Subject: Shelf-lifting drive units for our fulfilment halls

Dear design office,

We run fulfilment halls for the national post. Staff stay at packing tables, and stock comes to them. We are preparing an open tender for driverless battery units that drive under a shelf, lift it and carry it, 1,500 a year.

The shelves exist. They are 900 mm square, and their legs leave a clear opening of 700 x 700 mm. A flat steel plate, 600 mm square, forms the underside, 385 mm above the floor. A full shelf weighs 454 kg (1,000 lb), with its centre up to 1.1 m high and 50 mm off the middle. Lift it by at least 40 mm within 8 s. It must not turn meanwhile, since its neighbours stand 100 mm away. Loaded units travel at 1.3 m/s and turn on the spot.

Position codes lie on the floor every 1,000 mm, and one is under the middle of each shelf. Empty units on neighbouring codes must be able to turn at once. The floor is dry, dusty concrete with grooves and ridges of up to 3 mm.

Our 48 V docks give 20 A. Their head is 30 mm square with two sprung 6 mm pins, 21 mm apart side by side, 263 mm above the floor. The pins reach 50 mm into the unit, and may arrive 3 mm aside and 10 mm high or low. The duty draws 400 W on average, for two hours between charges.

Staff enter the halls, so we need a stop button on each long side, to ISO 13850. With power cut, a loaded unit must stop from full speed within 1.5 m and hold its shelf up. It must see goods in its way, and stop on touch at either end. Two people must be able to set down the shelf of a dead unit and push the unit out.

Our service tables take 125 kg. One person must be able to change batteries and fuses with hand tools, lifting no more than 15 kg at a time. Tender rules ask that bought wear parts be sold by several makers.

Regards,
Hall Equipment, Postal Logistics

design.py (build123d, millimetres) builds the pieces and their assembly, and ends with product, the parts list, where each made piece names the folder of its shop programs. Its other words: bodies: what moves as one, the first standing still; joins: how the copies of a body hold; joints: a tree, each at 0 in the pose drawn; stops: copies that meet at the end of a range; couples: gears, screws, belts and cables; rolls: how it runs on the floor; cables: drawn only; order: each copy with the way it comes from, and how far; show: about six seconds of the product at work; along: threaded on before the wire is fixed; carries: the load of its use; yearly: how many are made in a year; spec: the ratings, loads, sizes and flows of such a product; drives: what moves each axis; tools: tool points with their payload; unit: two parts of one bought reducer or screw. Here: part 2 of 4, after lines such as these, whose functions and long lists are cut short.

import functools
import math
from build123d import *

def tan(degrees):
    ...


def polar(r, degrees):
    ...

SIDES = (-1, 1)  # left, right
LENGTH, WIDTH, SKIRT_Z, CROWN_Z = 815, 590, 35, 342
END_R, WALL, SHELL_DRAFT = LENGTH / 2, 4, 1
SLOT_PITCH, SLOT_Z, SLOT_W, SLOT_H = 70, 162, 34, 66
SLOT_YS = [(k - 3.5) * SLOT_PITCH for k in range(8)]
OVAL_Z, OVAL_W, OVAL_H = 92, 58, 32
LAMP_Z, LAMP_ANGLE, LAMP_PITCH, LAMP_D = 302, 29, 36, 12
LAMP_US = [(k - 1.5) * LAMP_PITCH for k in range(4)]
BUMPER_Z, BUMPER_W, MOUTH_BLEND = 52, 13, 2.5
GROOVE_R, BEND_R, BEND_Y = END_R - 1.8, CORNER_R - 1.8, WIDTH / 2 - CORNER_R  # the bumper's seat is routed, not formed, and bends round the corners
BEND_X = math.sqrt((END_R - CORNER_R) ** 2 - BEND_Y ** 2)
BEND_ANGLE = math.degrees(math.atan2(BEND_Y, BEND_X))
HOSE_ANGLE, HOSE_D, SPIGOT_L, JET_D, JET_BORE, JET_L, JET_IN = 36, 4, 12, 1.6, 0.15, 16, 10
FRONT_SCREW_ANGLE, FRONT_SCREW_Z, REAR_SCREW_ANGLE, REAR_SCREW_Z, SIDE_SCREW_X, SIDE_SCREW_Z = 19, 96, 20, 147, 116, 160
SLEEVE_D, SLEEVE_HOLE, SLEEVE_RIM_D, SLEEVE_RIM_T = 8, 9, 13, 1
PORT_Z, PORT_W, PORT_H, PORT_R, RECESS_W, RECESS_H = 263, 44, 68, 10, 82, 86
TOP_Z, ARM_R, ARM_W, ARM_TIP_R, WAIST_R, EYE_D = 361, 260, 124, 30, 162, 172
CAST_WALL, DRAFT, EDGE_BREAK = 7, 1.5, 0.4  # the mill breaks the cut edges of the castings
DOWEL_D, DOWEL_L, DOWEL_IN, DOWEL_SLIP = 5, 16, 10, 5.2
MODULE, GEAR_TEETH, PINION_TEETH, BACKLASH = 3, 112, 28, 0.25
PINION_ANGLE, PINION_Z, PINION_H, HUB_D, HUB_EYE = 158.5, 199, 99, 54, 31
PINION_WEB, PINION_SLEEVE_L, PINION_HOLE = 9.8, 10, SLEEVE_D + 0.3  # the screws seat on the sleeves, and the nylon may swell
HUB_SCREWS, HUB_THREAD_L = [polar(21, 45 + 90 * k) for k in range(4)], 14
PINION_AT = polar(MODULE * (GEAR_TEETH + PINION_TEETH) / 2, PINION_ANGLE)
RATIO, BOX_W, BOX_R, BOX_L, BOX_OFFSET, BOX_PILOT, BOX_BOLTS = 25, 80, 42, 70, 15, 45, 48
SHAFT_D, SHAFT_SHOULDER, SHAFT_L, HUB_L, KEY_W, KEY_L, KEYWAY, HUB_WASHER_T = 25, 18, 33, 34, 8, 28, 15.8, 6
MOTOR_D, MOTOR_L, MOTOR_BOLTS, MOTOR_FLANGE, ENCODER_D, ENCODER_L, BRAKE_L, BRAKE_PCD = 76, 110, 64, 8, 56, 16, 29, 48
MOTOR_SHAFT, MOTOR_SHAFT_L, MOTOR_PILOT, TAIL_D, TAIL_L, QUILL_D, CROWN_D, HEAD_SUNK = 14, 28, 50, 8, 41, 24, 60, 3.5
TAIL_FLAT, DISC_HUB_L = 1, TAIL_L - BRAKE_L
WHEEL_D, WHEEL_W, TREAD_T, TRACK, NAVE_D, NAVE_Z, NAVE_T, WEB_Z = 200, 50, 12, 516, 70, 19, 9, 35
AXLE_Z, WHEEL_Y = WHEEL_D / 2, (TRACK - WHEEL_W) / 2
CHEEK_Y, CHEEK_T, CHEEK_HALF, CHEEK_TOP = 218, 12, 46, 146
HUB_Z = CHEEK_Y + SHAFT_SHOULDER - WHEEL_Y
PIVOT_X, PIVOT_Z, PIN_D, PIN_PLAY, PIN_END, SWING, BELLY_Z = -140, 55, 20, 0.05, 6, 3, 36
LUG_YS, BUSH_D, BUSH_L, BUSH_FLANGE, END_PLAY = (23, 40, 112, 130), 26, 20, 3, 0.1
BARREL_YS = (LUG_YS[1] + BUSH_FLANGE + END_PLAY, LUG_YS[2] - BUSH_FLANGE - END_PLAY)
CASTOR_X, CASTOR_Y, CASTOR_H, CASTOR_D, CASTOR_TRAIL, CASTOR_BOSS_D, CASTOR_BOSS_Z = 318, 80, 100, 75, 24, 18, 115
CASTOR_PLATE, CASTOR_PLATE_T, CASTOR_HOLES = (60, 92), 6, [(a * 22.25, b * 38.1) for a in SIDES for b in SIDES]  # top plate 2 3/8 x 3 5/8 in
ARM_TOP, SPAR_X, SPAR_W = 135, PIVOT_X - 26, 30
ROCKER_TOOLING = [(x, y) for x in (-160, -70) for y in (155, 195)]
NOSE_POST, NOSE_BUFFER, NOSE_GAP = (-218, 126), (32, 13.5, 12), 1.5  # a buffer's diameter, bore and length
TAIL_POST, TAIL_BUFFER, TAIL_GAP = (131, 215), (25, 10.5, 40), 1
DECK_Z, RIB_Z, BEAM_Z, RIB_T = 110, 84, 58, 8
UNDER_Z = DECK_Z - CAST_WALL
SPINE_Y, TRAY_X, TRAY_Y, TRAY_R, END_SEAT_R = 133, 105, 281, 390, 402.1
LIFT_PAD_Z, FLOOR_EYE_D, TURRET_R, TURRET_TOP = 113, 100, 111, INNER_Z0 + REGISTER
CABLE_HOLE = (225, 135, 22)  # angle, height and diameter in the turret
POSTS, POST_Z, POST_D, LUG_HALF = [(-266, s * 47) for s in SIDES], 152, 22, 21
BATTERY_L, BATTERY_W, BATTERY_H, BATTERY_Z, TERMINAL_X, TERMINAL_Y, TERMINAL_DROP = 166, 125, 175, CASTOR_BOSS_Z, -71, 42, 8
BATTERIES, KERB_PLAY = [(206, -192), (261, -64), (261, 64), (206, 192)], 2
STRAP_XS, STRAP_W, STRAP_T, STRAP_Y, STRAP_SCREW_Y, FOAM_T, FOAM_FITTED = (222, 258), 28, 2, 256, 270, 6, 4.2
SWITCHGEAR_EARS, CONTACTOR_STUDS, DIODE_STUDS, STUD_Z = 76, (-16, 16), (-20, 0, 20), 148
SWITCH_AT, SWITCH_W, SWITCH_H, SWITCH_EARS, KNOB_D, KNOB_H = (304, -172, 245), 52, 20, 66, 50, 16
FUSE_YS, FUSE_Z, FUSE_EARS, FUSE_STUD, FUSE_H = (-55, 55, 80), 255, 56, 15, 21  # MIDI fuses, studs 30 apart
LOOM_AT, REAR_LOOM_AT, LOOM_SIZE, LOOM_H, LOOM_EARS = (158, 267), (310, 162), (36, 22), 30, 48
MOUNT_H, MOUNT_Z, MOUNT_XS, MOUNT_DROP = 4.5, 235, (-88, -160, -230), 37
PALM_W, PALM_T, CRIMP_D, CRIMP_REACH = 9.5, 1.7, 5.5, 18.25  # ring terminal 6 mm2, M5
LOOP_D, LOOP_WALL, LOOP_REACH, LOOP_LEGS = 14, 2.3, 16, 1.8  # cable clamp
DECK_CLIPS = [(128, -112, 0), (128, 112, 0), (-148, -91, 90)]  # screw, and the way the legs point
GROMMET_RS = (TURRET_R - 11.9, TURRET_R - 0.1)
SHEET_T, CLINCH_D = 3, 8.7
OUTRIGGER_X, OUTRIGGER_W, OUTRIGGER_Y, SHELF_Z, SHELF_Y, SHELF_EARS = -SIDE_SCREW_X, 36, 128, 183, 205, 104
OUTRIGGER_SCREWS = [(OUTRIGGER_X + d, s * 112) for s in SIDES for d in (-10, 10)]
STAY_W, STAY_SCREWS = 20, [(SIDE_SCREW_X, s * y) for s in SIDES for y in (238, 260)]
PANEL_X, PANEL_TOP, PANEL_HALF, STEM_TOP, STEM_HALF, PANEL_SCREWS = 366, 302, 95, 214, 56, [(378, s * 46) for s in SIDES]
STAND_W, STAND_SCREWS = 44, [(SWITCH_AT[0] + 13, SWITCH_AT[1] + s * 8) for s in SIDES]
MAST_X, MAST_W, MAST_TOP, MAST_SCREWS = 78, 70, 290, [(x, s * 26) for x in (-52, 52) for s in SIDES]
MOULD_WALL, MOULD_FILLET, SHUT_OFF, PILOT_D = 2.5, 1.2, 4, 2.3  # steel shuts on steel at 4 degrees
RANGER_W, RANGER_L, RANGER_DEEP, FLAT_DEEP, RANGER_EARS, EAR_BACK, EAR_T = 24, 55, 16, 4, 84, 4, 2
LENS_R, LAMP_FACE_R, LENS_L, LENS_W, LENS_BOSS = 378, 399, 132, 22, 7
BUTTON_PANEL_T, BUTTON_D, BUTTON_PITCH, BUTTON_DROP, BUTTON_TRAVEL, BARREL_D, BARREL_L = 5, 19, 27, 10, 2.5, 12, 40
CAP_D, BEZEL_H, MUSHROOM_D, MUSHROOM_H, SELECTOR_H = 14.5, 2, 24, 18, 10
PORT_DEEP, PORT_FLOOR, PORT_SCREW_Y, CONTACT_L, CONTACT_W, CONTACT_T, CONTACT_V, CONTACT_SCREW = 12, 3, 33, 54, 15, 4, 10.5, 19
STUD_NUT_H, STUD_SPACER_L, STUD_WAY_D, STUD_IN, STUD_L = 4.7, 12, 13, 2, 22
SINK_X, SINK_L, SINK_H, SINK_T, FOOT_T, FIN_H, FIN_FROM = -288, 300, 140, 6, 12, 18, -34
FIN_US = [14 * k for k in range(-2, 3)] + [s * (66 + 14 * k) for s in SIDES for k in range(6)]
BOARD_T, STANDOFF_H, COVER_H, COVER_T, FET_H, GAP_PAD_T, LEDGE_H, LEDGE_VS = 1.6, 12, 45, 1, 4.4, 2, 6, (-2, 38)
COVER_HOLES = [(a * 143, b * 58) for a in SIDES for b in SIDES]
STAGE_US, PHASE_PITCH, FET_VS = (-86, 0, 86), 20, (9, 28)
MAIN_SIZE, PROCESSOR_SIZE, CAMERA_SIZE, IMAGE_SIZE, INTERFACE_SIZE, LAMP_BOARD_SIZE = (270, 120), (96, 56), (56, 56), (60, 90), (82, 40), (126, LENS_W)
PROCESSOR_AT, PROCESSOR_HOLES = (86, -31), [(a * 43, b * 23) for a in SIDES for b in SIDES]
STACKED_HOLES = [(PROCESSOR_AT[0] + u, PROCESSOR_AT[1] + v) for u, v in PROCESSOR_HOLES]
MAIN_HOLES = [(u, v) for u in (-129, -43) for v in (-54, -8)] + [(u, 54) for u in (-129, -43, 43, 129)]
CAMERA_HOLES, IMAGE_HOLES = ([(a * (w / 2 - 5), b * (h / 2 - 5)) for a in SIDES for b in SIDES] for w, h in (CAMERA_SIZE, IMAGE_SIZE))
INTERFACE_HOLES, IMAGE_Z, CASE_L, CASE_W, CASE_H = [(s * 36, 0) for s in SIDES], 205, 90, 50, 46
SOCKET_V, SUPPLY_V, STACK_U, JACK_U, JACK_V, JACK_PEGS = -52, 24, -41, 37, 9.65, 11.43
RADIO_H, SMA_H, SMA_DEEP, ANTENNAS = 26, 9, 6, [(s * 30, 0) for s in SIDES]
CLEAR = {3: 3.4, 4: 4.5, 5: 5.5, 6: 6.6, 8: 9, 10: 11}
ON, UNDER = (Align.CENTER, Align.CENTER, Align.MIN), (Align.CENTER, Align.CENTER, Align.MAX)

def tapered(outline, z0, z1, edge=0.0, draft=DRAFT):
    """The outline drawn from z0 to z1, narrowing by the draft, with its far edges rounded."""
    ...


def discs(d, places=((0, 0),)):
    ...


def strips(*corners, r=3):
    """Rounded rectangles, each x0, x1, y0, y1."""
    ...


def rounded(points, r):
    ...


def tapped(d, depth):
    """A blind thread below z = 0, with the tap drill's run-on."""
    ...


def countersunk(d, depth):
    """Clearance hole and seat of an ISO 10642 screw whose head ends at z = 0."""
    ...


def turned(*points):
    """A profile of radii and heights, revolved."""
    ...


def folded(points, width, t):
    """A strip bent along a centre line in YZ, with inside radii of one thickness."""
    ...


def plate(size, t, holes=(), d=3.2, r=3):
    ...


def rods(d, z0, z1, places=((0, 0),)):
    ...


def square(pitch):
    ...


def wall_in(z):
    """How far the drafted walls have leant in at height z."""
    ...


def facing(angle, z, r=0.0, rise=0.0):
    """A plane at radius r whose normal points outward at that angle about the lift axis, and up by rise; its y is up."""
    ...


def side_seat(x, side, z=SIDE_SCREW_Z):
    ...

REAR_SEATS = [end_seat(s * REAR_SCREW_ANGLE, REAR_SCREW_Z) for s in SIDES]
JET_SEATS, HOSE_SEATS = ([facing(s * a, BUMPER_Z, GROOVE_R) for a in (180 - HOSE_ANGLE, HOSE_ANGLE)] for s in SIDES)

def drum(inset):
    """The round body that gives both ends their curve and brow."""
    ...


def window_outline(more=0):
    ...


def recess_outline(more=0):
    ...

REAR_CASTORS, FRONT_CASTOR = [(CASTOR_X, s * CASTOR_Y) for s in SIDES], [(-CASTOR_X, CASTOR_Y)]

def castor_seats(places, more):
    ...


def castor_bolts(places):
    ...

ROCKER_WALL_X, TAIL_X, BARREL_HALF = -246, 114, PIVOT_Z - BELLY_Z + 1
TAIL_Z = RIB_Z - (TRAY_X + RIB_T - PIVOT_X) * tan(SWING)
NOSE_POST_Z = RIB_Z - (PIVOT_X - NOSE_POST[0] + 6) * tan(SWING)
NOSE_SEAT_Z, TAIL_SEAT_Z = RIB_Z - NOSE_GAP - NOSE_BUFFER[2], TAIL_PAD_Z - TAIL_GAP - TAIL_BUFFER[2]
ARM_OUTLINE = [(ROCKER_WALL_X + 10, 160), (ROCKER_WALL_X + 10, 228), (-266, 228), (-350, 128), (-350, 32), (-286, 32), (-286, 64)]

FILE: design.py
def rocker_casting():
    """The right rocker, parted at its flat belly: a tray with a spar from pivot to cheek, the cheek for the gearmotor, a cored arm over the castor, and a post for each buffer."""
    outer, low, top, front = CHEEK_Y + CHEEK_T, BARREL_YS[0] + 3, 2 * PIVOT_Z - BELLY_Z, SPAR_X - SPAR_W
    with BuildPart() as rocker:
        add(tapered(rounded([(PIVOT_X, low), (PIVOT_X, 105), (SPAR_X, 105), (SPAR_X, 139), (-60, 139), (CHEEK_HALF, 196), (CHEEK_HALF, outer - 3), (ROCKER_WALL_X + 2, outer - 3),
                             (ROCKER_WALL_X + 2, 118), (-230, 102), (front - 12, 102), (front, 90), (front, low)], 5), BELLY_Z, top))
        add(tapered(rounded([(SPAR_X - 14, 144), (SPAR_X + 20, 144), (SPAR_X + 20, 240), (ROCKER_WALL_X + 26, 240), (ROCKER_WALL_X + 26, 180)], 6), top, BELLY_Z + CAST_WALL, 3), mode=Mode.SUBTRACT)
        add(tapered(strips((SPAR_X + 1, 80, 120, 240), r=6), top, BELLY_Z + CAST_WALL, 3), mode=Mode.SUBTRACT)
        with BuildSketch(Plane.XZ, mode=Mode.PRIVATE) as profile:
            Polygon((ROCKER_WALL_X - 4, BELLY_Z), (TAIL_X + 5, BELLY_Z), (TAIL_X + 5, TAIL_Z), (85, TAIL_Z), (CHEEK_HALF - 6, ARM_TOP - 2), (ROCKER_WALL_X - 4, ARM_TOP - 2), align=None)
        add(tapered(strips((ROCKER_WALL_X, TAIL_X, CHEEK_Y + 1, outer)), BELLY_Z, CHEEK_TOP, draft=1) & extrude(profile.sketch, amount=WIDTH, both=True, mode=Mode.PRIVATE))
        add(tapered(strips((-CHEEK_HALF, CHEEK_HALF, CHEEK_Y - 4, outer + 4), r=4), BELLY_Z, CHEEK_TOP, draft=1))
        add(tapered(strips((ROCKER_WALL_X, ROCKER_WALL_X + 17, 151, outer)), BELLY_Z, ARM_TOP - 2, draft=1))
        add(tapered(discs(NOSE_BUFFER[0] + 6, [NOSE_POST]), top, NOSE_SEAT_Z, draft=20), mode=Mode.SUBTRACT)
        add(tapered(strips((CHEEK_HALF + 26, TAIL_POST[0] + 14, TAIL_POST[1] - 14, TAIL_POST[1] + 14), r=12), BELLY_Z, TAIL_SEAT_Z))
        for post, (_, bore, _), seat, end in ((NOSE_POST, NOSE_BUFFER, NOSE_SEAT_Z, NOSE_POST_Z), (TAIL_POST, TAIL_BUFFER, TAIL_SEAT_Z, TAIL_SEAT_Z + 20)):
            add(tapered(discs(bore + 0.5, [post]), seat, end, draft=1))
        add(tapered(strips((PIVOT_X - BARREL_HALF, PIVOT_X + BARREL_HALF, BARREL_YS[0] - 2.5, BARREL_YS[1] + 2.5), r=2), BELLY_Z, top, draft=1))
        add(tapered(rounded(ARM_OUTLINE, 9), UNDER_Z, ARM_TOP))
        add(tapered(offset(rounded(ARM_OUTLINE, 14), -RIB_T, mode=Mode.PRIVATE), ARM_TOP, DECK_Z + 1, 3), mode=Mode.SUBTRACT)
        add(tapered(castor_seats(FRONT_CASTOR, 0.5), UNDER_Z, CASTOR_H - 2))
        add(tapered(discs(CASTOR_BOSS_D, castor_bolts(FRONT_CASTOR)), DECK_Z, CASTOR_BOSS_Z + 10))
        add(tapered(discs(12, [(-338, 128)]), DECK_Z, CASTOR_BOSS_Z + 10))  # no wedge of sand stands between boss and rim
    return rocker.part


CHEEK_FACE_Z = AXLE_Z - BOX_R - 3  # the gearmotor's seat is milled down to here
BARREL_FACE = 17  # the barrel's ends are milled this far ahead of the pivot
CHEEK_BOLTS = [(x, AXLE_Z + z) for x, z in square(BOX_BOLTS)]


@functools.cache
def make_right_rocker():
    with BuildPart() as rocker:
        add(rocker_casting())
        with Locations((0, CHEEK_Y - 3, CHEEK_FACE_Z), (0, CHEEK_Y + CHEEK_T + 3, BELLY_Z - 1)):
            Box(2 * CHEEK_HALF + 2, 6, CHEEK_TOP, align=ON, mode=Mode.SUBTRACT)
        with BuildSketch():
            with Locations([(PIVOT_X - BARREL_FACE + 25, y + way * 10) for y, way in zip(BARREL_YS, SIDES)]):
                SlotCenterToCenter(50, 20)
        extrude(amount=RIB_Z, mode=Mode.SUBTRACT)
        extrude(Plane.XY.offset(CASTOR_H) * castor_seats(FRONT_CASTOR, 2), amount=-3, mode=Mode.SUBTRACT)
        with Locations([Pos(x, y, CASTOR_H) * Rot(180, 0, 0) for x, y in castor_bolts(FRONT_CASTOR)]):
            add(tapped(8, 17), mode=Mode.SUBTRACT)
        add(rods(CLEAR[6], BELLY_Z, PIVOT_Z, ROCKER_TOOLING), mode=Mode.SUBTRACT)
        with BuildSketch(Plane.XZ.offset(-CHEEK_Y + 5)):
            add(discs(BOX_PILOT, [(0, AXLE_Z)]))
            add(discs(CLEAR[8], CHEEK_BOLTS))
            add(discs(PIN_D + 2, [(PIVOT_X, PIVOT_Z)]))  # the pin goes in through here
        extrude(amount=-CHEEK_T - 10, mode=Mode.SUBTRACT)
        with Locations(Plane((PIVOT_X, BARREL_YS[0], PIVOT_Z), z_dir=(0, -1, 0))):
            CounterSinkHole(BUSH_D / 2, BUSH_D / 2 + 0.5, BARREL_YS[1] - BARREL_YS[0], 90)
    return rocker.part


def make_left_rocker():
    with BuildPart() as rocker:
        add(make_right_rocker())
        mirror(about=Plane.XZ, mode=Mode.REPLACE)
    return rocker.part


RIM_R, NAVE_TOP = WHEEL_D / 2 - TREAD_T, HUB_Z + HUB_L + NAVE_T


def wheel_casting():
    """Rim, web, nave and six ribs, with 2 mm of stock on rim and nave; parted at the web's inner face."""
    with BuildPart() as wheel:
        for z in (-2, WHEEL_W + 2):
            add(tapered(discs(2 * RIM_R + 6), WEB_Z, z))
        add(tapered(discs(2 * RIM_R - 12), -2, WEB_Z, 4), mode=Mode.SUBTRACT)
        add(tapered(discs(2 * RIM_R - 12), WHEEL_W + 2, WEB_Z + RIB_T, 4), mode=Mode.SUBTRACT)
        for z in (NAVE_Z - 2, NAVE_TOP + 2):
            add(tapered(discs(NAVE_D), WEB_Z, z))
        fillet(wheel.edges().filter_by(GeomType.CIRCLE).filter_by(lambda e: e.radius < NAVE_D and WEB_Z - 1 < e.center().Z < WEB_Z + RIB_T + 1), 3)
        with PolarLocations(0, 6, 30):
            add(tapered(strips((HUB_D / 2, RIM_R - 2, -3.5, 3.5)), WEB_Z, NAVE_Z + 1, 2))
        add(tapered(discs(HUB_D - 4), NAVE_Z - 2, WEB_Z, 3), mode=Mode.SUBTRACT)
        add(tapered(discs(30, [polar(58, 60 * k) for k in range(6)]), WEB_Z + RIB_T, WEB_Z), mode=Mode.SUBTRACT)
    return wheel.part


def make_wheel():
    """Its nave sits on a keyed steel hub, and is screwed to the hub's end."""
    bore, eye, floor, clear = HUB_D / 2, HUB_EYE / 2, HUB_Z + HUB_L, NAVE_D / 2 + 5
    with BuildPart() as wheel:
        add(wheel_casting())
        add(turned((bore, NAVE_Z + 0.5), (bore + 0.5, NAVE_Z), (clear, NAVE_Z), (clear, 0), (RIM_R, 0), (RIM_R, WHEEL_W), (clear, WHEEL_W), (clear, NAVE_TOP),
                   (eye, NAVE_TOP), (eye, floor), (bore, floor)), mode=Mode.INTERSECT)
        add(rods(CLEAR[6], floor, NAVE_TOP, HUB_SCREWS), mode=Mode.SUBTRACT)
    return wheel.part


def make_tread():
    with BuildPart() as tread:
        Cylinder(WHEEL_D / 2, WHEEL_W, align=ON)
        fillet(tread.edges().filter_by(GeomType.CIRCLE), 5)
        Hole(RIM_R)
    return tread.part


PIN_L, CLIP_GROOVE, CLIP_SLOT, CLIP_T = LUG_YS[3] - LUG_YS[0] + 2 * PIN_END, 15, 1.6, 1.5  # grooves to DIN 6799
GROOVE_ZS = (PIN_END - END_PLAY - CLIP_SLOT, PIN_L - PIN_END + END_PLAY)


def make_pivot_pin():
    with BuildPart() as pin:
        Cylinder((PIN_D - PIN_PLAY) / 2, PIN_L, align=ON)
        chamfer(pin.edges().filter_by(GeomType.CIRCLE), 1)
        for z in GROOVE_ZS:
            extrude(Plane.XY.offset(z) * (discs(PIN_D) - discs(CLIP_GROOVE)), amount=CLIP_SLOT, mode=Mode.SUBTRACT)
    return pin.part


# ---- Fittings of the shells

def shell_inside(y, z):
    """How far ahead of the lift axis the shell's inner face lies."""
    return math.sqrt((END_R - WALL - wall_in(z)) ** 2 - y * y)


def ahead(y, z, reach):
    return facing(180, z, reach).location * Pos(-y, 0)


def upright_slot(w, h):
    with BuildSketch() as outline:
        SlotOverall(h, w, rotation=90)
    return outline.sketch


SLOT_SEATS = [ahead(y, SLOT_Z, round(shell_inside(abs(y) + SLOT_W / 2, SLOT_Z)) - 8) for y in SLOT_YS]
OVAL_SEAT = ahead(0, OVAL_Z, round(shell_inside(OVAL_W / 2, OVAL_Z)) - 6) * Rot(0, 0, 90)
FASCIA_SEATS = [*SLOT_SEATS, OVAL_SEAT]
EAR_HOLES, FASCIA_FOOT = [(0, s * RANGER_EARS / 2) for s in SIDES], OVAL_Z - OVAL_H / 2 - 10


def funnels(more):
    """The hollows in front of the rangers, grown by a wall."""
    with BuildPart() as hollows:
        for seat, y in zip(SLOT_SEATS, SLOT_YS):
            narrow = 2 * (shell_inside(y, SLOT_Z) + seat.position.X - MOULD_WALL + more) * tan(4) - 2 * more
            add(seat * tapered(upright_slot(SLOT_W - narrow, SLOT_H - narrow), MOULD_WALL - more, 50, draft=-4))
        add(OVAL_SEAT * tapered(upright_slot(OVAL_H + 3 + 2 * more, OVAL_W + 3 + 2 * more), MOULD_WALL - more, 20, draft=-4))
        floors = hollows.faces().filter_by(lambda f: f.normal_at().X > 0.99)
        fillet(floors.edges(), MOULD_FILLET)
    return hollows.part


def fascia_openings():
    """Funnels, their windows, the cored roots of the screw bosses, and ways for the rear shell's sleeves."""
    with BuildPart() as openings:
        add(funnels(0))
        with Locations([ahead(p.offset(-WALL - 1).origin.Y, REAR_SCREW_Z, PANEL_X) for p in REAR_SEATS]):
            add(tapered(discs(SLEEVE_D + 4), 0, 20, draft=-SHUT_OFF))
        for seats, window in ((SLOT_SEATS, upright_slot(RANGER_W, RANGER_L)), ([OVAL_SEAT], upright_slot(OVAL_H, OVAL_W))):
            with Locations(seats):
                add([tapered(window, 0, MOULD_WALL + 1, draft=-1), tapered(discs(3, EAR_HOLES), 8 - EAR_BACK, 50, draft=-0.5)])
    return openings.part


def behind_flange(edges):
    """Those that lie clear of the face that is cemented to the shell."""
    return edges.filter_by(lambda e: drum(WALL + 1).is_inside(e @ 0.5))


def make_fascia():
    """The pockets of each end are undercuts on the forming plug, so they are a moulding cemented in behind"""
    band, mid = SLOT_YS[-1] + 28, RANGER_EARS / 2 + 10
    half = [(mid, FASCIA_FOOT), (mid, SLOT_Z - 48), (band, SLOT_Z - 48), (band, SLOT_Z + 48)]
    with BuildPart() as fascia:
        add(ahead(0, 0, 0) * tapered(rounded(half + [(-u, v) for u, v in half[::-1]], 6), END_R, ARM_R, draft=-0.6))
        add(drum(WALL + MOULD_WALL), mode=Mode.SUBTRACT)
        add(funnels(MOULD_WALL))
        fillet(behind_flange(fascia.edges(Select.NEW)), MOULD_FILLET)
        with Locations(FASCIA_SEATS):
            add(tapered(discs(6.5, EAR_HOLES), -EAR_BACK, 50, draft=-0.5))
        fillet(behind_flange(fascia.edges(Select.NEW)), MOULD_FILLET / 2)
        add(drum(WALL), mode=Mode.INTERSECT)
        add(fascia_openings(), mode=Mode.SUBTRACT)
        with Locations(FASCIA_SEATS):
            add(rods(PILOT_D, -EAR_BACK, 10, EAR_HOLES), mode=Mode.SUBTRACT)
    return fascia.part


LENS_HOLES = [(s * LAMP_PITCH, 0) for s in SIDES]


def lens_domes(inset):
    with BuildPart() as domes:
        for u in LAMP_US:
            add(tapered(discs(LAMP_D - 0.05 - 2 * inset, [(u, 0)]), 0, math.sqrt(LAMP_FACE_R ** 2 - u * u) + 3.5 - LENS_R - inset, 4.5 - inset, 0.5))
    return domes.part


def lens_pilots():
    return tapered(discs(PILOT_D + 0.05, LENS_HOLES), -LENS_BOSS, 2, draft=0.6)


def make_lamp_lens():
    with BuildPart() as lens:
        add(plate((LENS_L, LENS_W), 2))
        add(lens_domes(0))
        add(tapered(discs(6.5, LENS_HOLES), 0, -LENS_BOSS, draft=1))
        add([lens_domes(2), lens_pilots()], mode=Mode.SUBTRACT)
    return lens.part


def make_button_panel():
    with BuildPart() as panel:
        with BuildSketch():
            add(window_outline(4))
            add(discs(BUTTON_D + 0.3, [(s * BUTTON_PITCH, -BUTTON_DROP) for s in SIDES]), mode=Mode.SUBTRACT)
            add(discs(BARREL_D + 0.3, [(0, -BUTTON_DROP)]), mode=Mode.SUBTRACT)
        extrude(amount=-BUTTON_PANEL_T)
    return panel.part


def make_selector_panel():
    """Cemented behind the rear oval."""
    with BuildPart() as panel:
        extrude(upright_slot(OVAL_H + 8, OVAL_W + 8), amount=-SHEET_T)
        Hole((BUTTON_D + 0.3) / 2)
    return panel.part


def make_seam_strip():
    """Cemented into the rear shell; the front shell laps over it"""
    with BuildPart() as strip:
        with BuildSketch():
            add(strips((-12, 44, -100, 100)))
            Circle(SLEEVE_HOLE / 2, mode=Mode.SUBTRACT)
        extrude(amount=SHEET_T)
    return strip.part


PORT_HOLES = [(0, s * PORT_SCREW_Y) for s in SIDES]
CONTACT_HOLES = [(a * CONTACT_SCREW, b * CONTACT_V) for b in SIDES for a in SIDES]
CONTACT_STUDS = [(0, s * CONTACT_V) for s in SIDES]


def port_holes():
    """The studs' spacers bear on the copper itself, so that no plastic lies in the current's joint."""
    return [rods(CLEAR[4], 0, PORT_FLOOR, PORT_HOLES + CONTACT_HOLES), rods(STUD_WAY_D, 0, PORT_FLOOR, CONTACT_STUDS)]


def port_cup():
    return tapered(strips((-PORT_H / 2, PORT_H / 2, -PORT_W / 2, PORT_W / 2), r=PORT_R), PORT_DEEP, PORT_FLOOR, 1, 5)


def make_charge_port():
    """A cup round two upright contacts."""
    h, w = PORT_H / 2 + MOULD_WALL, PORT_W / 2 + MOULD_WALL
    with BuildPart() as port:
        add(tapered(strips((-h, h, -w, w), r=PORT_R + MOULD_WALL), 0, PORT_DEEP, draft=1))
        add(plate((20, 2 * PORT_SCREW_Y + 14), PORT_FLOOR))
        add([port_cup(), *port_holes()], mode=Mode.SUBTRACT)
    return port.part


THROAT_X, RECESS_X, RECESS_FLANGE = PANEL_X + PORT_DEEP + 1, 393, 8


def recess_form(more):
    """The hollow that leads the charger's head to the port, grown by a wall."""
    with BuildPart() as hollow:
        with BuildSketch(Plane.YZ.offset(THROAT_X)):
            with Locations((0, PORT_Z)):
                RectangleRounded(PORT_W + 2 * more, PORT_H + 2 * more, PORT_R + more)
        with BuildSketch(Plane.YZ.offset(RECESS_X)):
            add(recess_outline(more))
        with BuildSketch(Plane.YZ.offset(END_R)):
            add(recess_outline(more + 0.5))
        loft(ruled=True)
        fillet(hollow.edges().filter_by_position(Axis.X, RECESS_X - 1, RECESS_X + 1), MOULD_FILLET + more)
    return hollow.part


def make_port_recess():
    """An undercut on the forming plug, so it is a moulding cemented in behind"""
    with BuildPart() as recess:
        add(Plane.YZ * tapered(recess_outline(RECESS_FLANGE), END_R, PANEL_X, draft=1))
        add(drum(WALL + MOULD_WALL), mode=Mode.SUBTRACT)
        add(recess_form(MOULD_WALL + 0.5))
        fillet(behind_flange(recess.edges(Select.NEW)), MOULD_FILLET)
        add(drum(WALL), mode=Mode.INTERSECT)
        add(recess_form(0), mode=Mode.SUBTRACT)
    return recess.part


def make_charge_contact():
    with BuildPart() as contact:
        add(plate((CONTACT_L, CONTACT_W), CONTACT_T))
        with Locations([(s * CONTACT_SCREW, 0, CONTACT_T) for s in SIDES]):
            add(countersunk(4, CONTACT_T), mode=Mode.SUBTRACT)
        add(rods(5.1, 0, STUD_IN), mode=Mode.SUBTRACT)  # the stud is brazed in from behind
    return contact.part


# ---- Brackets and controller

FOOT_Z = DECK_Z + SHEET_T / 2
PORT_SEAT, SWITCH_SEAT, *FUSE_SEATS = (Plane(at, x_dir=(0, 0, 1), z_dir=(1, 0, 0)).location for at in ((PANEL_X, 0, PORT_Z), SWITCH_AT, *[(PANEL_X, y, FUSE_Z) for y in FUSE_YS]))
FUSE_BOLTS = [seat * Pos(s * FUSE_EARS / 2, 0) for seat in FUSE_SEATS for s in SIDES]
SWITCH_BOLTS = [SWITCH_SEAT * Pos(s * SWITCH_EARS / 2, 0) * Rot(180, 0, 0) for s in SIDES]  # heads toward the battery
SHELF = Pos(0, SHELF_Y, SHELF_Z) * Rot(0, 0, 90)
SHELF_HOLES = [(s * SHELF_EARS / 2, 0) for s in SIDES]
IMAGE_SEAT = facing(180, IMAGE_Z, SHEET_T - MAST_X).location


def along_side(inset, z):
    """The centre line of a flange that lies inset behind the shell's side."""
    return WIDTH / 2 - wall_in(z) - inset - SHEET_T / 2, z


def make_outrigger():
    """Bridges a drive motor, holds the shell's side, and carries radio or interface board."""
    y, z = OUTRIGGER_Y + SHEET_T / 2, SHELF_Z - SHEET_T / 2
    with BuildPart() as bracket:
        add(folded([(OUTRIGGER_Y - 26, FOOT_Z), (y, FOOT_Z), (y, z), along_side(WALL, z), along_side(WALL, SIDE_SCREW_Z - 12)], OUTRIGGER_W, SHEET_T))
        add([rods(CLEAR[5], DECK_Z, DECK_Z + SHEET_T, [(x - OUTRIGGER_X, y) for x, y in OUTRIGGER_SCREWS[2:]]), side_seat(0, 1) * rods(CLINCH_D, -15, 0),
             SHELF * rods(CLEAR[4], -SHEET_T, 0, [*SHELF_HOLES, (0, 0)]), SHELF * rods(3, -SHEET_T, 0, INTERFACE_HOLES)], mode=Mode.SUBTRACT)
    return bracket.part


def make_stay():
    with BuildPart() as bracket:
        add(folded([(STAY_SCREWS[2][1] - 10, FOOT_Z), along_side(WALL + SHEET_T, FOOT_Z), along_side(WALL + SHEET_T, SIDE_SCREW_Z + 12)], STAY_W, SHEET_T))
        add([rods(CLEAR[5], DECK_Z, DECK_Z + SHEET_T, [(0, y) for _, y in STAY_SCREWS[2:]]), side_seat(0, 1) * rods(CLINCH_D, -15, 0)], mode=Mode.SUBTRACT)
    return bracket.part


def upright(face, top, toe, width):
    """An angle whose foot points aft; its rear face lies at x = face."""
    x = face - SHEET_T / 2
    return folded([(x, top), (x, FOOT_Z), (toe, FOOT_Z)], width, SHEET_T).rotate(Axis.Z, -90)


def make_rear_panel():
    """Carries port and fuses; its stem stands between the rear rangers."""
    with BuildPart() as panel:
        add(upright(PANEL_X, PANEL_TOP, TRAY_R - 4, 2 * PANEL_HALF))
        with BuildSketch(Plane.YZ):
            add(strips(*[(s * STEM_HALF, s * WIDTH, 0, STEM_TOP) for s in SIDES], r=6))
            with Locations((0, PORT_Z)):
                RectangleRounded(2 * CONTACT_V + CONTACT_W + 4, CONTACT_L, 5)
        extrude(amount=END_R, mode=Mode.SUBTRACT)
        add([rods(CLEAR[5], DECK_Z, DECK_Z + SHEET_T, PANEL_SCREWS), PORT_SEAT * rods(CLEAR[4], -SHEET_T, 0, PORT_HOLES),
             *[place * rods(CLEAR[4], -SHEET_T, 0) for place in FUSE_BOLTS]], mode=Mode.SUBTRACT)
    return panel.part


def make_switch_stand():
    x, y, z = SWITCH_AT
    with BuildPart() as stand:
        with Locations((0, y)):
            add(upright(x, z + SWITCH_EARS / 2 + 8, STAND_SCREWS[0][0] + 9, STAND_W))
        add([rods(CLEAR[5], DECK_Z, DECK_Z + SHEET_T, STAND_SCREWS), *[place * rods(CLEAR[4], 0, SHEET_T) for place in SWITCH_BOLTS]], mode=Mode.SUBTRACT)
    return stand.part


def make_camera_mast():
    """Stands in the hollow screw: one camera looks down through its foot, the other up from its top."""
    x, z = MAST_X - SHEET_T / 2, MAST_TOP - SHEET_T / 2
    with BuildPart() as mast:
        add(folded([(-62, FOOT_Z), (x, FOOT_Z), (x, z), (-32, z)], MAST_W, SHEET_T), rotation=(0, 0, -90))
        add([rods(52, DECK_Z, DECK_Z + SHEET_T), rods(CLEAR[5], DECK_Z, DECK_Z + SHEET_T, MAST_SCREWS), rods(11, MAST_TOP - SHEET_T, MAST_TOP, MAST_SCREWS[2:]),
             rods(3, DECK_Z, MAST_TOP, CAMERA_HOLES), IMAGE_SEAT * rods(3, -SHEET_T, 0, IMAGE_HOLES)], mode=Mode.SUBTRACT)
    return mast.part


BATTERY_TOP = BATTERY_Z + BATTERY_H


def make_battery_strap():
    low, top, y = DECK_Z + STRAP_T / 2, BATTERY_TOP + FOAM_FITTED + STRAP_T / 2, STRAP_Y + STRAP_T / 2
    half = [(y, top), (y, low), (STRAP_SCREW_Y + 9, low)]
    with BuildPart() as strap:
        add(folded([(-y, z) for y, z in half[::-1]] + half, STRAP_W, STRAP_T))
        add(rods(CLEAR[6] + 0.4, DECK_Z, DECK_Z + STRAP_T, [(0, s * STRAP_SCREW_Y) for s in SIDES]), mode=Mode.SUBTRACT)
    return strap.part


def make_battery_pad():
    return plate((STRAP_W - 2, 76), FOAM_T)


SINK_SEAT = facing(180, POST_Z + SINK_H / 2, -SINK_X).location
FOOT_V, FOOT_REACH = FOOT_T - SINK_H / 2, POSTS[0][0] - SINK_X + 12


def sink_casting():
    """Parted at its front face: base, fins and feet behind it, the transistors' ledge before it."""
    with BuildPart() as sink:
        add(tapered(strips((-SINK_L / 2, SINK_L / 2, -SINK_H / 2 - 2.5, SINK_H / 2)), 2, -SINK_T))
        add(tapered(strips((-120, 120, LEDGE_VS[0] - 2, LEDGE_VS[1] + 2)), 2, LEDGE_H + 2))
        add(tapered(strips(*[(u - 2.5, u + 2.5, FIN_FROM, SINK_H / 2 - 2) for u in FIN_US], r=2), -SINK_T, -SINK_T - FIN_H))
        add(tapered(strips(*[(y - 12, y + 12, -SINK_H / 2 - 2.2, FOOT_V + 2.2) for _, y in POSTS], r=1.5), -SINK_T, -FOOT_REACH, draft=1))
    return sink.part


def make_heat_sink():
    with BuildPart() as sink:
        add(sink_casting())
        with BuildSketch(Plane.YZ):
            low, top = -SINK_H / 2, SINK_H
            Polygon((low, -SINK_H), (FOOT_V, -SINK_H), (FOOT_V, -SINK_T), (FIN_FROM - 1, -SINK_T), (FIN_FROM - 1, -SINK_H), (top, -SINK_H), (top, 0),
                    (LEDGE_VS[1], 0), (LEDGE_VS[1], LEDGE_H), (LEDGE_VS[0], LEDGE_H), (LEDGE_VS[0], 0), (low, 0), align=None)
        extrude(amount=SINK_L, both=True, mode=Mode.INTERSECT)
        with Locations([Plane((y, FOOT_V, SINK_X - x), z_dir=(0, 1, 0)) for x, y in POSTS]):
            Hole(CLEAR[8] / 2, FOOT_T)
        with Locations(MAIN_HOLES + STACKED_HOLES):
            add(tapped(3, 7.5), mode=Mode.SUBTRACT)
        add(rods(4, -SINK_T, 0, COVER_HOLES), mode=Mode.SUBTRACT)
    return sink.part


def make_thermal_pad():
    return plate((230, LEDGE_VS[1] - LEDGE_VS[0] - 2), GAP_PAD_T)


def make_board_cover():
    """Open at both ends and over the motor plugs."""
    v, z = SINK_H / 2 - COVER_T / 2, COVER_H + COVER_T / 2
    with BuildPart() as cover:
        add(folded([(-v, 1), (-v, z), (v, z), (v, COVER_H - 15)], SINK_L, COVER_T))
        add(rods(CLEAR[4], COVER_H, COVER_H + COVER_T, COVER_HOLES), mode=Mode.SUBTRACT)
    return cover.part


def case_form(inset):
    l, w = CASE_L / 2 - inset, CASE_W / 2 - inset
    return tapered(strips((-l, l, -w, w), r=5 - inset), 0, CASE_H - inset, 3.5 - inset, 1)


NOTCH_H = CASE_H - 6


def case_notches():
    """Ways for plugs and hoses in both long sides."""
    return tapered(strips((-30, 30, -CASE_W, CASE_W)), 0, NOTCH_H, draft=5)


def make_interface_cover():
    with BuildPart() as cover:
        add(case_form(0))
        add(plate((SHELF_EARS + 14, 16), SHEET_T, SHELF_HOLES, CLEAR[4]))
        add([case_form(2), case_notches()], mode=Mode.SUBTRACT)
    return cover.part


def make_main_board():
    return plate(MAIN_SIZE, BOARD_T, MAIN_HOLES + STACKED_HOLES)


def make_processor_board():
    return plate(PROCESSOR_SIZE, BOARD_T, PROCESSOR_HOLES + [(JACK_U, a * JACK_V + b * JACK_PEGS / 2) for a in SIDES for b in SIDES])


def make_camera_board():
    return plate(CAMERA_SIZE, BOARD_T, CAMERA_HOLES)


def make_image_board():
    return plate(IMAGE_SIZE, BOARD_T, IMAGE_HOLES)


def make_interface_board():
    return plate(INTERFACE_SIZE, BOARD_T, INTERFACE_HOLES)


def make_lamp_board():
    return plate(LAMP_BOARD_SIZE, BOARD_T, LENS_HOLES)


# ---- Bought parts

INPUT_FACE = Plane((-BOX_L, BOX_OFFSET, 0), x_dir=(0, 1, 0), z_dir=(-1, 0, 0)).location
SHOULDER_Z = BOX_W / 2 + SHAFT_SHOULDER
KEY_SEAT = Plane((SHAFT_D / 2 - 4, 0, SHOULDER_Z + SHAFT_L / 2), x_dir=(0, 0, 1), z_dir=(1, 0, 0)).location

TAIL_HOLES, BRAKE_HOLES = ([polar(BRAKE_PCD / 2, first + 120 * k) for k in range(3)] for first in (30, 90))
TERMINALS = [(TERMINAL_X, s * TERMINAL_Y) for s in SIDES]
LINK_PITCH = 2 * (BATTERIES[2][1] - TERMINAL_Y)
CASTOR_AXLE = Pos(CASTOR_TRAIL, 0, CASTOR_D / 2 - CASTOR_H) * Rot(90, 0, 0)


def hexagon(af, z0, z1, bore=0):
    with BuildPart() as bar:
        with BuildSketch(Plane.XY.offset(z0)):
            RegularPolygon(af / 2, 6, major_radius=False, rotation=30)
            if bore:
                Circle(bore / 2, mode=Mode.SUBTRACT)
        extrude(amount=z1 - z0)
    return bar.part


def make_screw(name):
    """A standard screw from its name, such as ISO4762 M6x20."""
    standard, size = name.split()
    d, length = map(float, size.lstrip("M").split("x"))
    r = d / 2
    cap = {3: 5.5, 4: 7, 5: 8.5, 6: 10, 8: 13, 10: 16}[round(d)] / 2
    head = {"ISO4762": [(r, 0), (cap, 0), (cap, 0.9 * d), (0.9 * cap, d), (0, d)],
            "ISO10642": [(r, -0.62 * d), (1.12 * d, 0), (0, 0)]}.get(standard)
    with BuildPart() as screw:
        add(turned((0, -length), (0.8 * r, -length), (r, 0.1 * d - length), *(head or [(r, 0), (0, 0)])))
        if not head:
            across, high = ({4: 7.6, 6: 10.5}[d], 0.55 * d) if standard == "ISO7380" else (5.5, 2.4)
            add(rods(across, 0, high))
            fillet(screw.edges().group_by(Axis.Z)[-1], high - 0.5)
        top = screw.part.bounding_box().max.Z
        add(hexagon((0.8 if standard == "ISO4762" else 0.65) * d, top - 0.44 * d, top), mode=Mode.SUBTRACT)
    return screw.part


def make_standoff(d, length, af):
    with BuildPart() as standoff:
        add([hexagon(af, 0, length), rods(d, -2 * d, 0)])
        add(rods(d, length - 2 * d, length), mode=Mode.SUBTRACT)
    return standoff.part


def make_lock_nut():
    with BuildPart() as nut:
        add([hexagon(7, 0, 3.2, 4), turned((2, 3.2), (3.3, 3.2), (3.3, 4.5), (2.8, 5), (2, 5))])
    return nut.part


def make_clinch_nut():
    return turned((3, -0.9), (CLINCH_D / 2, -0.9), (CLINCH_D / 2, 0), (5.5, 0), (5.5, 4), (3, 4))


def make_sleeve(length):
    """Carries a shell screw's preload past the plastic."""
    return turned((3.2, -length), (SLEEVE_D / 2, -length), (SLEEVE_D / 2, 0), (SLEEVE_RIM_D / 2, 0), (SLEEVE_RIM_D / 2, SLEEVE_RIM_T), (3.2, SLEEVE_RIM_T))


def make_pinion_sleeve():
    return turned((3.2, 0), (SLEEVE_D / 2, 0), (SLEEVE_D / 2, PINION_SLEEVE_L), (3.2, PINION_SLEEVE_L))


def make_ring_terminal():
    along = Plane((0, 0, CRIMP_D / 2), x_dir=(0, 1, 0), z_dir=(1, 0, 0))
    with BuildPart() as terminal:
        with BuildSketch():
            add([discs(PALM_W), strips((0, CRIMP_REACH - 5, -CRIMP_D / 2, CRIMP_D / 2), r=1)])
            Circle(2.65, mode=Mode.SUBTRACT)
        extrude(amount=PALM_T)
        add(along * rods(CRIMP_D - 0.1, CRIMP_REACH - 8, CRIMP_REACH))
    return terminal.part


def make_battery_link():
    return plate((PALM_W, LINK_PITCH + PALM_W), PALM_T, [(0, s * LINK_PITCH / 2) for s in SIDES], CLEAR[5])


def make_cable_clip():
    """About its screw; the bundle runs along y."""
    loop = Plane((-LOOP_REACH, 0, LOOP_D / 2 + LOOP_WALL), x_dir=(1, 0, 0), z_dir=(0, 1, 0))
    with BuildPart() as clip:
        with BuildSketch():
            add(strips((-LOOP_REACH - 3, 6, -6, 6)))
            Circle(2.65, mode=Mode.SUBTRACT)
        extrude(amount=LOOP_LEGS)
        add(loop * rods(LOOP_D + 2 * LOOP_WALL - 0.1, -7.2, 7.2))
        add(loop * rods(LOOP_D, -8, 8), mode=Mode.SUBTRACT)
    return clip.part


def make_grommet():
    (a, b), r = GROMMET_RS, CABLE_HOLE[2] / 2
    return turned((r - 2.5, a - 2), (r + 2, a - 2), (r + 2, a), (r, a), (r, b), (r + 2, b), (r + 2, b + 2), (r - 2.5, b + 2))


def make_dowel():
    with BuildPart() as dowel:
        Cylinder(DOWEL_D / 2, DOWEL_L, align=ON)
        chamfer(dowel.edges().filter_by(GeomType.CIRCLE), 0.5)
    return dowel.part


def make_hub_washer():
    return turned((5.25, 0), (15, 0), (15, HUB_WASHER_T), (5.25, HUB_WASHER_T))


def make_key():
    with BuildPart() as key:
        with BuildSketch():
            SlotOverall(KEY_L, KEY_W)
        extrude(amount=7)
    return key.part


def make_pivot_bush():
    r, low = BUSH_D / 2 + 0.025, BUSH_FLANGE - BUSH_L  # s7, for a bore of H7
    return turned((PIN_D / 2, low), (r - 0.6, low), (r, low + 0.6), (r, 0), (16, 0), (16, BUSH_FLANGE), (PIN_D / 2 + 0.6, BUSH_FLANGE), (PIN_D / 2, BUSH_FLANGE - 0.6))


def make_circlip():
    """Pushed on across the pin; its mouth is at +x."""
    with BuildPart() as ring:
        with BuildSketch():
            Circle(14.5)
            Circle(CLIP_GROOVE / 2, mode=Mode.SUBTRACT)
            Polygon((0, -6.3), (5, -6.3), (15, -10), (15, 10), (5, 6.3), (0, 6.3), align=None, mode=Mode.SUBTRACT)
            add(discs(9, [polar(6, s * 115) for s in SIDES]), mode=Mode.SUBTRACT)
        extrude(amount=CLIP_T)
    return ring.part


def make_reducer_housing():
    half = BOX_W / 2
    with BuildPart() as housing:
        with BuildSketch():
            Circle(BOX_R)
            with Locations((-BOX_L / 2, BOX_OFFSET)):
                RectangleRounded(BOX_L, BOX_W, 3)
        extrude(amount=half, both=True)
        Cylinder(BOX_PILOT / 2 - 0.02, BOX_W + 6)
        Cylinder(CROWN_D / 2 + 1, 30.2, mode=Mode.SUBTRACT)
        Hole(15.03)
        add([rods(8, s * half, s * (half - 18), square(BOX_BOLTS)) for s in SIDES], mode=Mode.SUBTRACT)
        with Locations(INPUT_FACE):
            add([rods(QUILL_D + 0.06, -BOX_L, 0), rods(QUILL_D + 9, -20.1, -11.9), rods(MOTOR_PILOT + 0.04, -3, 0), rods(6, -14, 0, square(MOTOR_BOLTS))], mode=Mode.SUBTRACT)
    return housing.part


def make_reducer_output():
    r, end = SHAFT_D / 2 - 0.01, SHOULDER_Z + SHAFT_L
    with BuildPart() as shaft:
        add(turned((0, -BOX_W / 2), (15, -BOX_W / 2), (15, SHOULDER_Z), (r, SHOULDER_Z), (r, end - 1), (r - 1, end), (5, end), (5, end - 24), (0, end - 24)))
        Cylinder(CROWN_D / 2, 30)
        add(KEY_SEAT * make_key(), mode=Mode.SUBTRACT)
    return shaft.part


def motor_shaft():
    """With its 5 x 5 key."""
    with BuildPart() as shaft:
        with BuildSketch():
            Circle(MOTOR_SHAFT / 2)
            Rectangle(MOTOR_SHAFT / 2 + 2, 5, align=(Align.MIN, Align.CENTER))
        extrude(amount=-MOTOR_SHAFT_L)
        split(bisect_by=Plane.XY.offset(-4), keep=Keep.BOTTOM)
    return shaft.part


def make_reducer_input():
    with BuildPart() as quill:
        add([rods(QUILL_D, -45, -4), rods(QUILL_D + 8, -20, -12)])
        add([motor_shaft(), turned((0, -46), (0, -43), (QUILL_D / 2, -39), (QUILL_D / 2, -46))], mode=Mode.SUBTRACT)
    return quill.part


def make_motor_stator():
    with BuildPart() as stator:
        add(plate((BOX_W, BOX_W), MOTOR_FLANGE, square(MOTOR_BOLTS), CLEAR[6], 6))
        add([rods(MOTOR_D, 0, MOTOR_L), rods(MOTOR_PILOT, -2.5, 0)])
        chamfer(stator.edges().group_by(Axis.Z)[-1], 3)
        add([rods(MOTOR_SHAFT + 0.06, -3, 20), rods(41, 14.9, MOTOR_L - 14.9), rods(TAIL_D + 0.06, 20, MOTOR_L), rods(3, MOTOR_L - 9, MOTOR_L, TAIL_HOLES)], mode=Mode.SUBTRACT)
    return stator.part


def tail_section():
    with BuildSketch() as section:
        Circle(TAIL_D / 2)
        split(bisect_by=Plane.YZ.offset(TAIL_FLAT - TAIL_D / 2))
    return section.sketch


def make_motor_rotor():
    """Its tail runs through the brake into the encoder, and drives both by a flat."""
    with BuildPart() as rotor:
        add([motor_shaft(), rods(MOTOR_SHAFT, -4, 15), rods(40, 15, MOTOR_L - 15), rods(TAIL_D, 20, MOTOR_L)])
        extrude(Plane.XY.offset(MOTOR_L) * tail_section(), amount=TAIL_L)
    return rotor.part


def tail_can(length, bore_to):
    """The case of brake or encoder, with room for a disc and three sunk screws."""
    with BuildPart() as can:
        add(rods(ENCODER_D, 0, length))
        add([rods(40, 3.9, 9.1), rods(15, 0, bore_to), rods(CLEAR[3], 0, length, TAIL_HOLES), rods(6, length - HEAD_SUNK, length, TAIL_HOLES)], mode=Mode.SUBTRACT)
    return can.part


def make_encoder():
    return tail_can(ENCODER_L, DISC_HUB_L + 2)


def make_brake():
    with BuildPart() as brake:
        add(tail_can(BRAKE_L, BRAKE_L))
        add(rods(3, BRAKE_L - 9, BRAKE_L, BRAKE_HOLES), mode=Mode.SUBTRACT)
    return brake.part


def make_tail_disc():
    """The turning part of brake or encoder."""
    with BuildPart() as disc:
        add([rods(14, 1, DISC_HUB_L), rods(38, 4, 9)])
        extrude(tail_section(), amount=DISC_HUB_L, mode=Mode.SUBTRACT)
    return disc.part


def make_tube(d, bore, length):
    return turned((bore / 2, 0), (d / 2, 0), (d / 2, length), (bore / 2, length))


def make_castor_stem():
    """Top plate, upper race and king pin."""
    with BuildPart() as stem:
        with Locations((0, 0, -CASTOR_PLATE_T)):
            add(plate(CASTOR_PLATE, CASTOR_PLATE_T, CASTOR_HOLES, CLEAR[8], 8))
        add([rods(52, -11, -CASTOR_PLATE_T), rods(20, -16, -11), rods(30, -18, -15)])
    return stem.part


def make_castor_fork():
    with BuildPart() as fork:
        with BuildSketch(Plane.XZ):
            Polygon((-24, -20), (CASTOR_TRAIL - 9, CASTOR_AXLE.position.Z - 9), (CASTOR_TRAIL + 13, CASTOR_AXLE.position.Z), (26, -20), align=None)
            add(discs(26, [(CASTOR_TRAIL, CASTOR_AXLE.position.Z)]))
        extrude(amount=7, both=True)
        add(rods(56, -22, -11.03))
        add([rods(20.06, -16, 0), rods(31, -18.1, -14.95), CASTOR_AXLE * rods(12.06, -8, 8)], mode=Mode.SUBTRACT)
    return fork.part


def make_castor_wheels():
    with BuildPart() as wheels:
        add([rods(CASTOR_D, s * 7.2, s * 31) for s in SIDES])
        fillet(wheels.edges().filter_by(GeomType.CIRCLE), 3)
        add([rods(52, s * 27, s * 31) for s in SIDES], mode=Mode.SUBTRACT)
        add(rods(12, -30, 30))
    return wheels.part


def make_battery():
    seat = BATTERY_H - TERMINAL_DROP
    with BuildPart() as battery:
        add(plate((BATTERY_L, BATTERY_W), BATTERY_H, r=4))
        with Locations([(x - 6, y, seat) for x, y in TERMINALS]):
            Box(36, 44, TERMINAL_DROP, align=ON, mode=Mode.SUBTRACT)
        add(rods(5, seat - 10, seat, TERMINALS), mode=Mode.SUBTRACT)
    return battery.part


def eared_case(size, height, ears, d):
    """A unit on a base with two screw holes."""
    with BuildPart() as unit:
        add(plate(size, height, r=5))
        fillet(unit.edges().group_by(Axis.Z)[-1], 2)
        add(plate((ears + 14, 20), SHEET_T, [(s * ears / 2, 0) for s in SIDES], CLEAR[d]))
    return unit.part


def make_switchgear(size, height, studs):
    """Contactor or diode module, with its studs."""
    with BuildPart() as unit:
        add([eared_case(size, height, SWITCHGEAR_EARS, 5), rods(6, height, STUD_Z - DECK_Z + 3, [(u, 0) for u in studs])])
    return unit.part


def make_fuse():
    with BuildPart() as holder:
        add([eared_case((44, 22), FUSE_H - 8, FUSE_EARS, 4), rods(5, 0, FUSE_H, [(s * FUSE_STUD, 0) for s in SIDES])])
    return holder.part


def make_main_switch():
    """A stud stands out of each side."""
    with BuildPart() as switch:
        add(eared_case((SWITCH_W, SWITCH_W), SWITCH_H, SWITCH_EARS, 4))
        with Locations((0, 0, SWITCH_H / 2)):
            Cylinder(3, SWITCH_W + 20, rotation=(90, 0, 0))
        add([rods(12.1, SWITCH_H - 6, SWITCH_H), rods(17, SWITCH_H - 8, SWITCH_H - 4.95)], mode=Mode.SUBTRACT)
    return switch.part


def make_switch_knob():
    with BuildPart() as knob:
        add([rods(16, -7, -5), rods(12, -5, 0), tapered(discs(KNOB_D), 0, 6, 1.5), tapered(strips((2 - KNOB_D / 2, KNOB_D / 2 - 2, -5, 5), r=4), 0, KNOB_H, 2)])
    return knob.part


def make_loom_socket():
    return eared_case(LOOM_SIZE, LOOM_H, LOOM_EARS, 5)


def make_tie_mount():
    with BuildPart() as mount:
        add([plate((19, 19), 1.5, r=2), plate((8, 9), MOUNT_H, r=1)])
        with Locations((0, 0, 1.5)):
            Box(4, 10, 1.6, align=ON, mode=Mode.SUBTRACT)
    return mount.part


def make_radio():
    with BuildPart() as radio:
        add([eared_case((CASE_L, 42), RADIO_H, SHELF_EARS, 4), rods(6.35, RADIO_H, RADIO_H + SMA_H, ANTENNAS)])  # SMA jacks
    return radio.part


def make_antenna():
    return turned((3.175, 0), (5, 0), (5, 20), (3.5, 76), (2, 78), (0, 78), (0, SMA_DEEP), (3.175, SMA_DEEP))


def make_ranger_body(w, length, deep):
    """Its nose fills a window of that size."""
    with BuildPart() as ranger:
        extrude(upright_slot(w + 3, length + 3), amount=-deep)
        extrude(upright_slot(w - 0.6, length - 0.6), amount=MOULD_WALL + 1)
        add(rods(14, MOULD_WALL, MOULD_WALL + 1, [(0, s * 13) for s in SIDES]), mode=Mode.SUBTRACT)
    return ranger.part


def make_ranger(w, length):
    with BuildPart() as ranger:
        add(make_ranger_body(w, length, RANGER_DEEP))
        with Locations((0, 0, -EAR_BACK - EAR_T)):
            add(plate((10, RANGER_EARS + 8), EAR_T, EAR_HOLES))
    return ranger.part


def make_board_socket():
    return plate((5.1, 12.7), 8.5, [(s * 1.27, k * 2.54) for s in SIDES for k in range(-2, 3)], 1.2, 0.3)


def make_transistor():
    return plate((10, 11), FET_H, r=0.4)


def make_camera():
    with BuildPart() as camera:
        add([plate((18, 18), 6, r=1), turned((0, 6), (6, 6), (6, 14), (7, 14), (7, 20), (5.5, 20), (4, 19), (0, 19))])
    return camera.part


def make_temperature_sensor():
    return plate((STRAP_W, 14), 3.5)


def make_barrel_sensor():
    return turned((0, -BARREL_L), (BARREL_D / 2, -BARREL_L), (BARREL_D / 2, -0.5), (BARREL_D / 2 - 0.5, 0), (0, 0))


def make_button_body():
    r = BUTTON_D / 2
    with BuildPart() as body:
        add(turned((0, -30), (r - 1, -30), (r - 1, -16), (r, -16), (r, 0), (11, 0), (11, 1.2), (10.2, BEZEL_H), (7.35, BEZEL_H), (7.35, -0.5 - BUTTON_TRAVEL), (0, -0.5 - BUTTON_TRAVEL)))
        with Locations([(4.75 * k, 3 * s, -30) for k in (-1, 0, 1) for s in SIDES]):
            Box(0.5, 2.8, 7, align=UNDER)
    return body.part


def make_button():
    """Flush in its bezel, so that only a finger presses it."""
    with BuildPart() as button:
        add(rods(CAP_D, -0.5, BEZEL_H))
        fillet(button.edges().sort_by(Axis.Z)[-1], 0.5)
    return button.part


def make_mushroom():
    """Fluted, since it is turned to reset."""
    with BuildPart() as head:
        add(rods(MUSHROOM_D, MUSHROOM_H - 10, MUSHROOM_H))
        fillet(head.edges().sort_by(Axis.Z)[-1], 4)
        add(rods(3, 0, MUSHROOM_H, [polar(MUSHROOM_D / 2 + 0.7, 30 * k + 15) for k in range(12)]), mode=Mode.SUBTRACT)
        add(rods(CAP_D, -0.5, MUSHROOM_H - 10))
    return head.part


def make_selector_knob():
    with BuildPart() as knob:
        add([make_button(), tapered(strips((-2.5, 2.5, -6, 6), r=2), BEZEL_H, SELECTOR_H, 1)])
    return knob.part


def make_bumper():
    """A D-section air tube with round sealed ends, one spigot for its hose and one for its bleed jet, as it lies in the shell's groove."""
    with BuildPart() as tube:
        for side in SIDES:
            with Locations(Pos(BEND_X, 0, 0) * facing(90 * side, BUMPER_Z, BEND_Y + BEND_R).location):
                Sphere(BUMPER_W / 2, arc_size1=0, arc_size3=180, rotation=(0, 0, -90 * side), align=None)
        for inset, spigot, mode in ((0, HOSE_D - 1, Mode.ADD), (1.2, 1.5, Mode.SUBTRACT)):
            for x, y, r, start, end in ((BEND_X, -BEND_Y, BEND_R, -90, -BEND_ANGLE), (0, 0, GROOVE_R, -BEND_ANGLE, BEND_ANGLE), (BEND_X, BEND_Y, BEND_R, BEND_ANGLE, 90)):
                with BuildSketch(Plane((x, y, 0), x_dir=(*polar(1, start), 0), z_dir=(*polar(1, start - 90), 0))):
                    with Locations((r, BUMPER_Z)):
                        Circle(BUMPER_W / 2 - inset)
                    split(bisect_by=Plane.YZ.offset(r + inset))
                revolve(axis=Axis((x, y, 0), (0, 0, 1)), revolution_arc=end - start, mode=mode)
            add([seat * rods(spigot, -SPIGOT_L, 2) for seat in (HOSE_SEATS[1], JET_SEATS[1])], mode=mode)
    return tube.part


# ---- Where the copies stand

def on(seats, holes, z=0.0):
    return [getattr(seat, "location", seat) * Pos(x, y, z) for seat in seats for x, y in holes]


def above(seats, z=0.0):
    return on(seats, [(0, 0)], z)


HERE, FLIP, HALF_TURN = Location(), Rot(180, 0, 0), Rot(0, 0, 180)
GEAR_RATIO = GEAR_TEETH / PINION_TEETH
PINION_TURN = (GEAR_RATIO + 1) * PINION_ANGLE + 180 + 180 / PINION_TEETH
HUBS = [Plane((0, s * WHEEL_Y, AXLE_Z), x_dir=(1, 0, 0), z_dir=(0, s, 0)).location for s in SIDES]
OUTPUTS = above(HUBS, HUB_Z - SHOULDER_Z) + [Pos(*PINION_AT, LIFT_PAD_Z + BOX_W / 2) * Rot(0, 0, PINION_TURN)]
REDUCERS = [OUTPUTS[0], OUTPUTS[1] * FLIP, OUTPUTS[2] * Rot(0, 0, 90 - PINION_TURN)]
MOTORS = [place * INPUT_FACE for place in REDUCERS]
TAILS = above(MOTORS, MOTOR_L)
ENCODERS = [place * Rot(0, 0, 60) for place in above(TAILS, BRAKE_L)]
PINS = [Plane((PIVOT_X, s * (LUG_YS[0] - PIN_END), PIVOT_Z), x_dir=(0, 0, 1), z_dir=(0, s, 0)).location for s in SIDES]
BUSHES = [Plane((PIVOT_X, s * y, PIVOT_Z), z_dir=(0, s * way, 0)).location for s in SIDES for y, way in zip(BARREL_YS, SIDES)]
CASTORS = [Pos(a * CASTOR_X, b * CASTOR_Y, CASTOR_H) for a in SIDES for b in SIDES]
STRAP_Z = BATTERY_TOP + FOAM_FITTED
THERMOMETERS = [Pos(STRAP_XS[1], s * 115, BATTERY_TOP) for s in SIDES]
BATTERY_POSTS = on([Pos(x, y, BATTERY_TOP - TERMINAL_DROP) for x, y in BATTERIES], TERMINALS)
OUTRIGGERS = [Pos(OUTRIGGER_X, 0, 0) * turn for turn in (HALF_TURN, HERE)]
RADIO_SEAT, INTERFACE_SEAT = (place * SHELF for place in OUTRIGGERS)
SHELF_BOLTS = on([RADIO_SEAT, INTERFACE_SEAT], SHELF_HOLES)  # inner, outer, inner, outer
CLIPS = ([Pos(x, y, DECK_Z) * Rot(0, 0, way) for x, y, way in DECK_CLIPS] + [place * HALF_TURN for place in above(SHELF_BOLTS[1::2], SHEET_T)]
         + [INTERFACE_SEAT * Pos(0, 0, -SHEET_T) * FLIP])
BRACKET_SCREWS = [place * Pos(0, 0, SHEET_T + k % 2 * LOOP_LEGS) for k, place in enumerate(SHELF_BOLTS)] + on([PORT_SEAT], PORT_HOLES, PORT_FLOOR) + [INTERFACE_SEAT] + above(FUSE_BOLTS + SWITCH_BOLTS, SHEET_T)
LOCK_NUTS = ([place * FLIP for place in above(SHELF_BOLTS + on([PORT_SEAT], PORT_HOLES), -SHEET_T) + on([PORT_SEAT], CONTACT_HOLES)] + above(CLIPS[-1:], LOOP_LEGS)
             + [place * FLIP for place in above(FUSE_BOLTS + SWITCH_BOLTS, -SHEET_T)])
CONTACT_BACKS = [place * FLIP for place in on([PORT_SEAT], CONTACT_STUDS, PORT_FLOOR)]
EYELETS = ([BATTERY_POSTS[post] * Pos(0, 0, layer * PALM_T) * Rot(0, 0, way) for post, way, layer in ((0, 270, 0), (1, 90, 0), (2, 180, 0), (5, 180, 0), (6, 270, 0), (7, 180, 0), (7, 90, 1))]
           + [place * Rot(0, 0, -65 * s) for place, s in zip(above(CONTACT_BACKS, STUD_SPACER_L), SIDES)])
STACK = STANDOFF_H + BOARD_T
FETS = [(u + k * PHASE_PITCH, v) for u in STAGE_US for k in (-1, 0, 1) for v in FET_VS]
CAMERA_SEATS = [Pos(0, 0, DECK_Z + SHEET_T), Pos(0, 0, MAST_TOP)]
CAMERAS = [CAMERA_SEATS[0] * Pos(0, 0, STACK) * FLIP, CAMERA_SEATS[1] * Pos(0, 0, STANDOFF_H)]
BOARD_POSTS = (on([SINK_SEAT], MAIN_HOLES) + on([SINK_SEAT], STACKED_HOLES, STACK) + on(CAMERA_SEATS, CAMERA_HOLES)
               + on([IMAGE_SEAT], IMAGE_HOLES) + on([INTERFACE_SEAT], INTERFACE_HOLES))
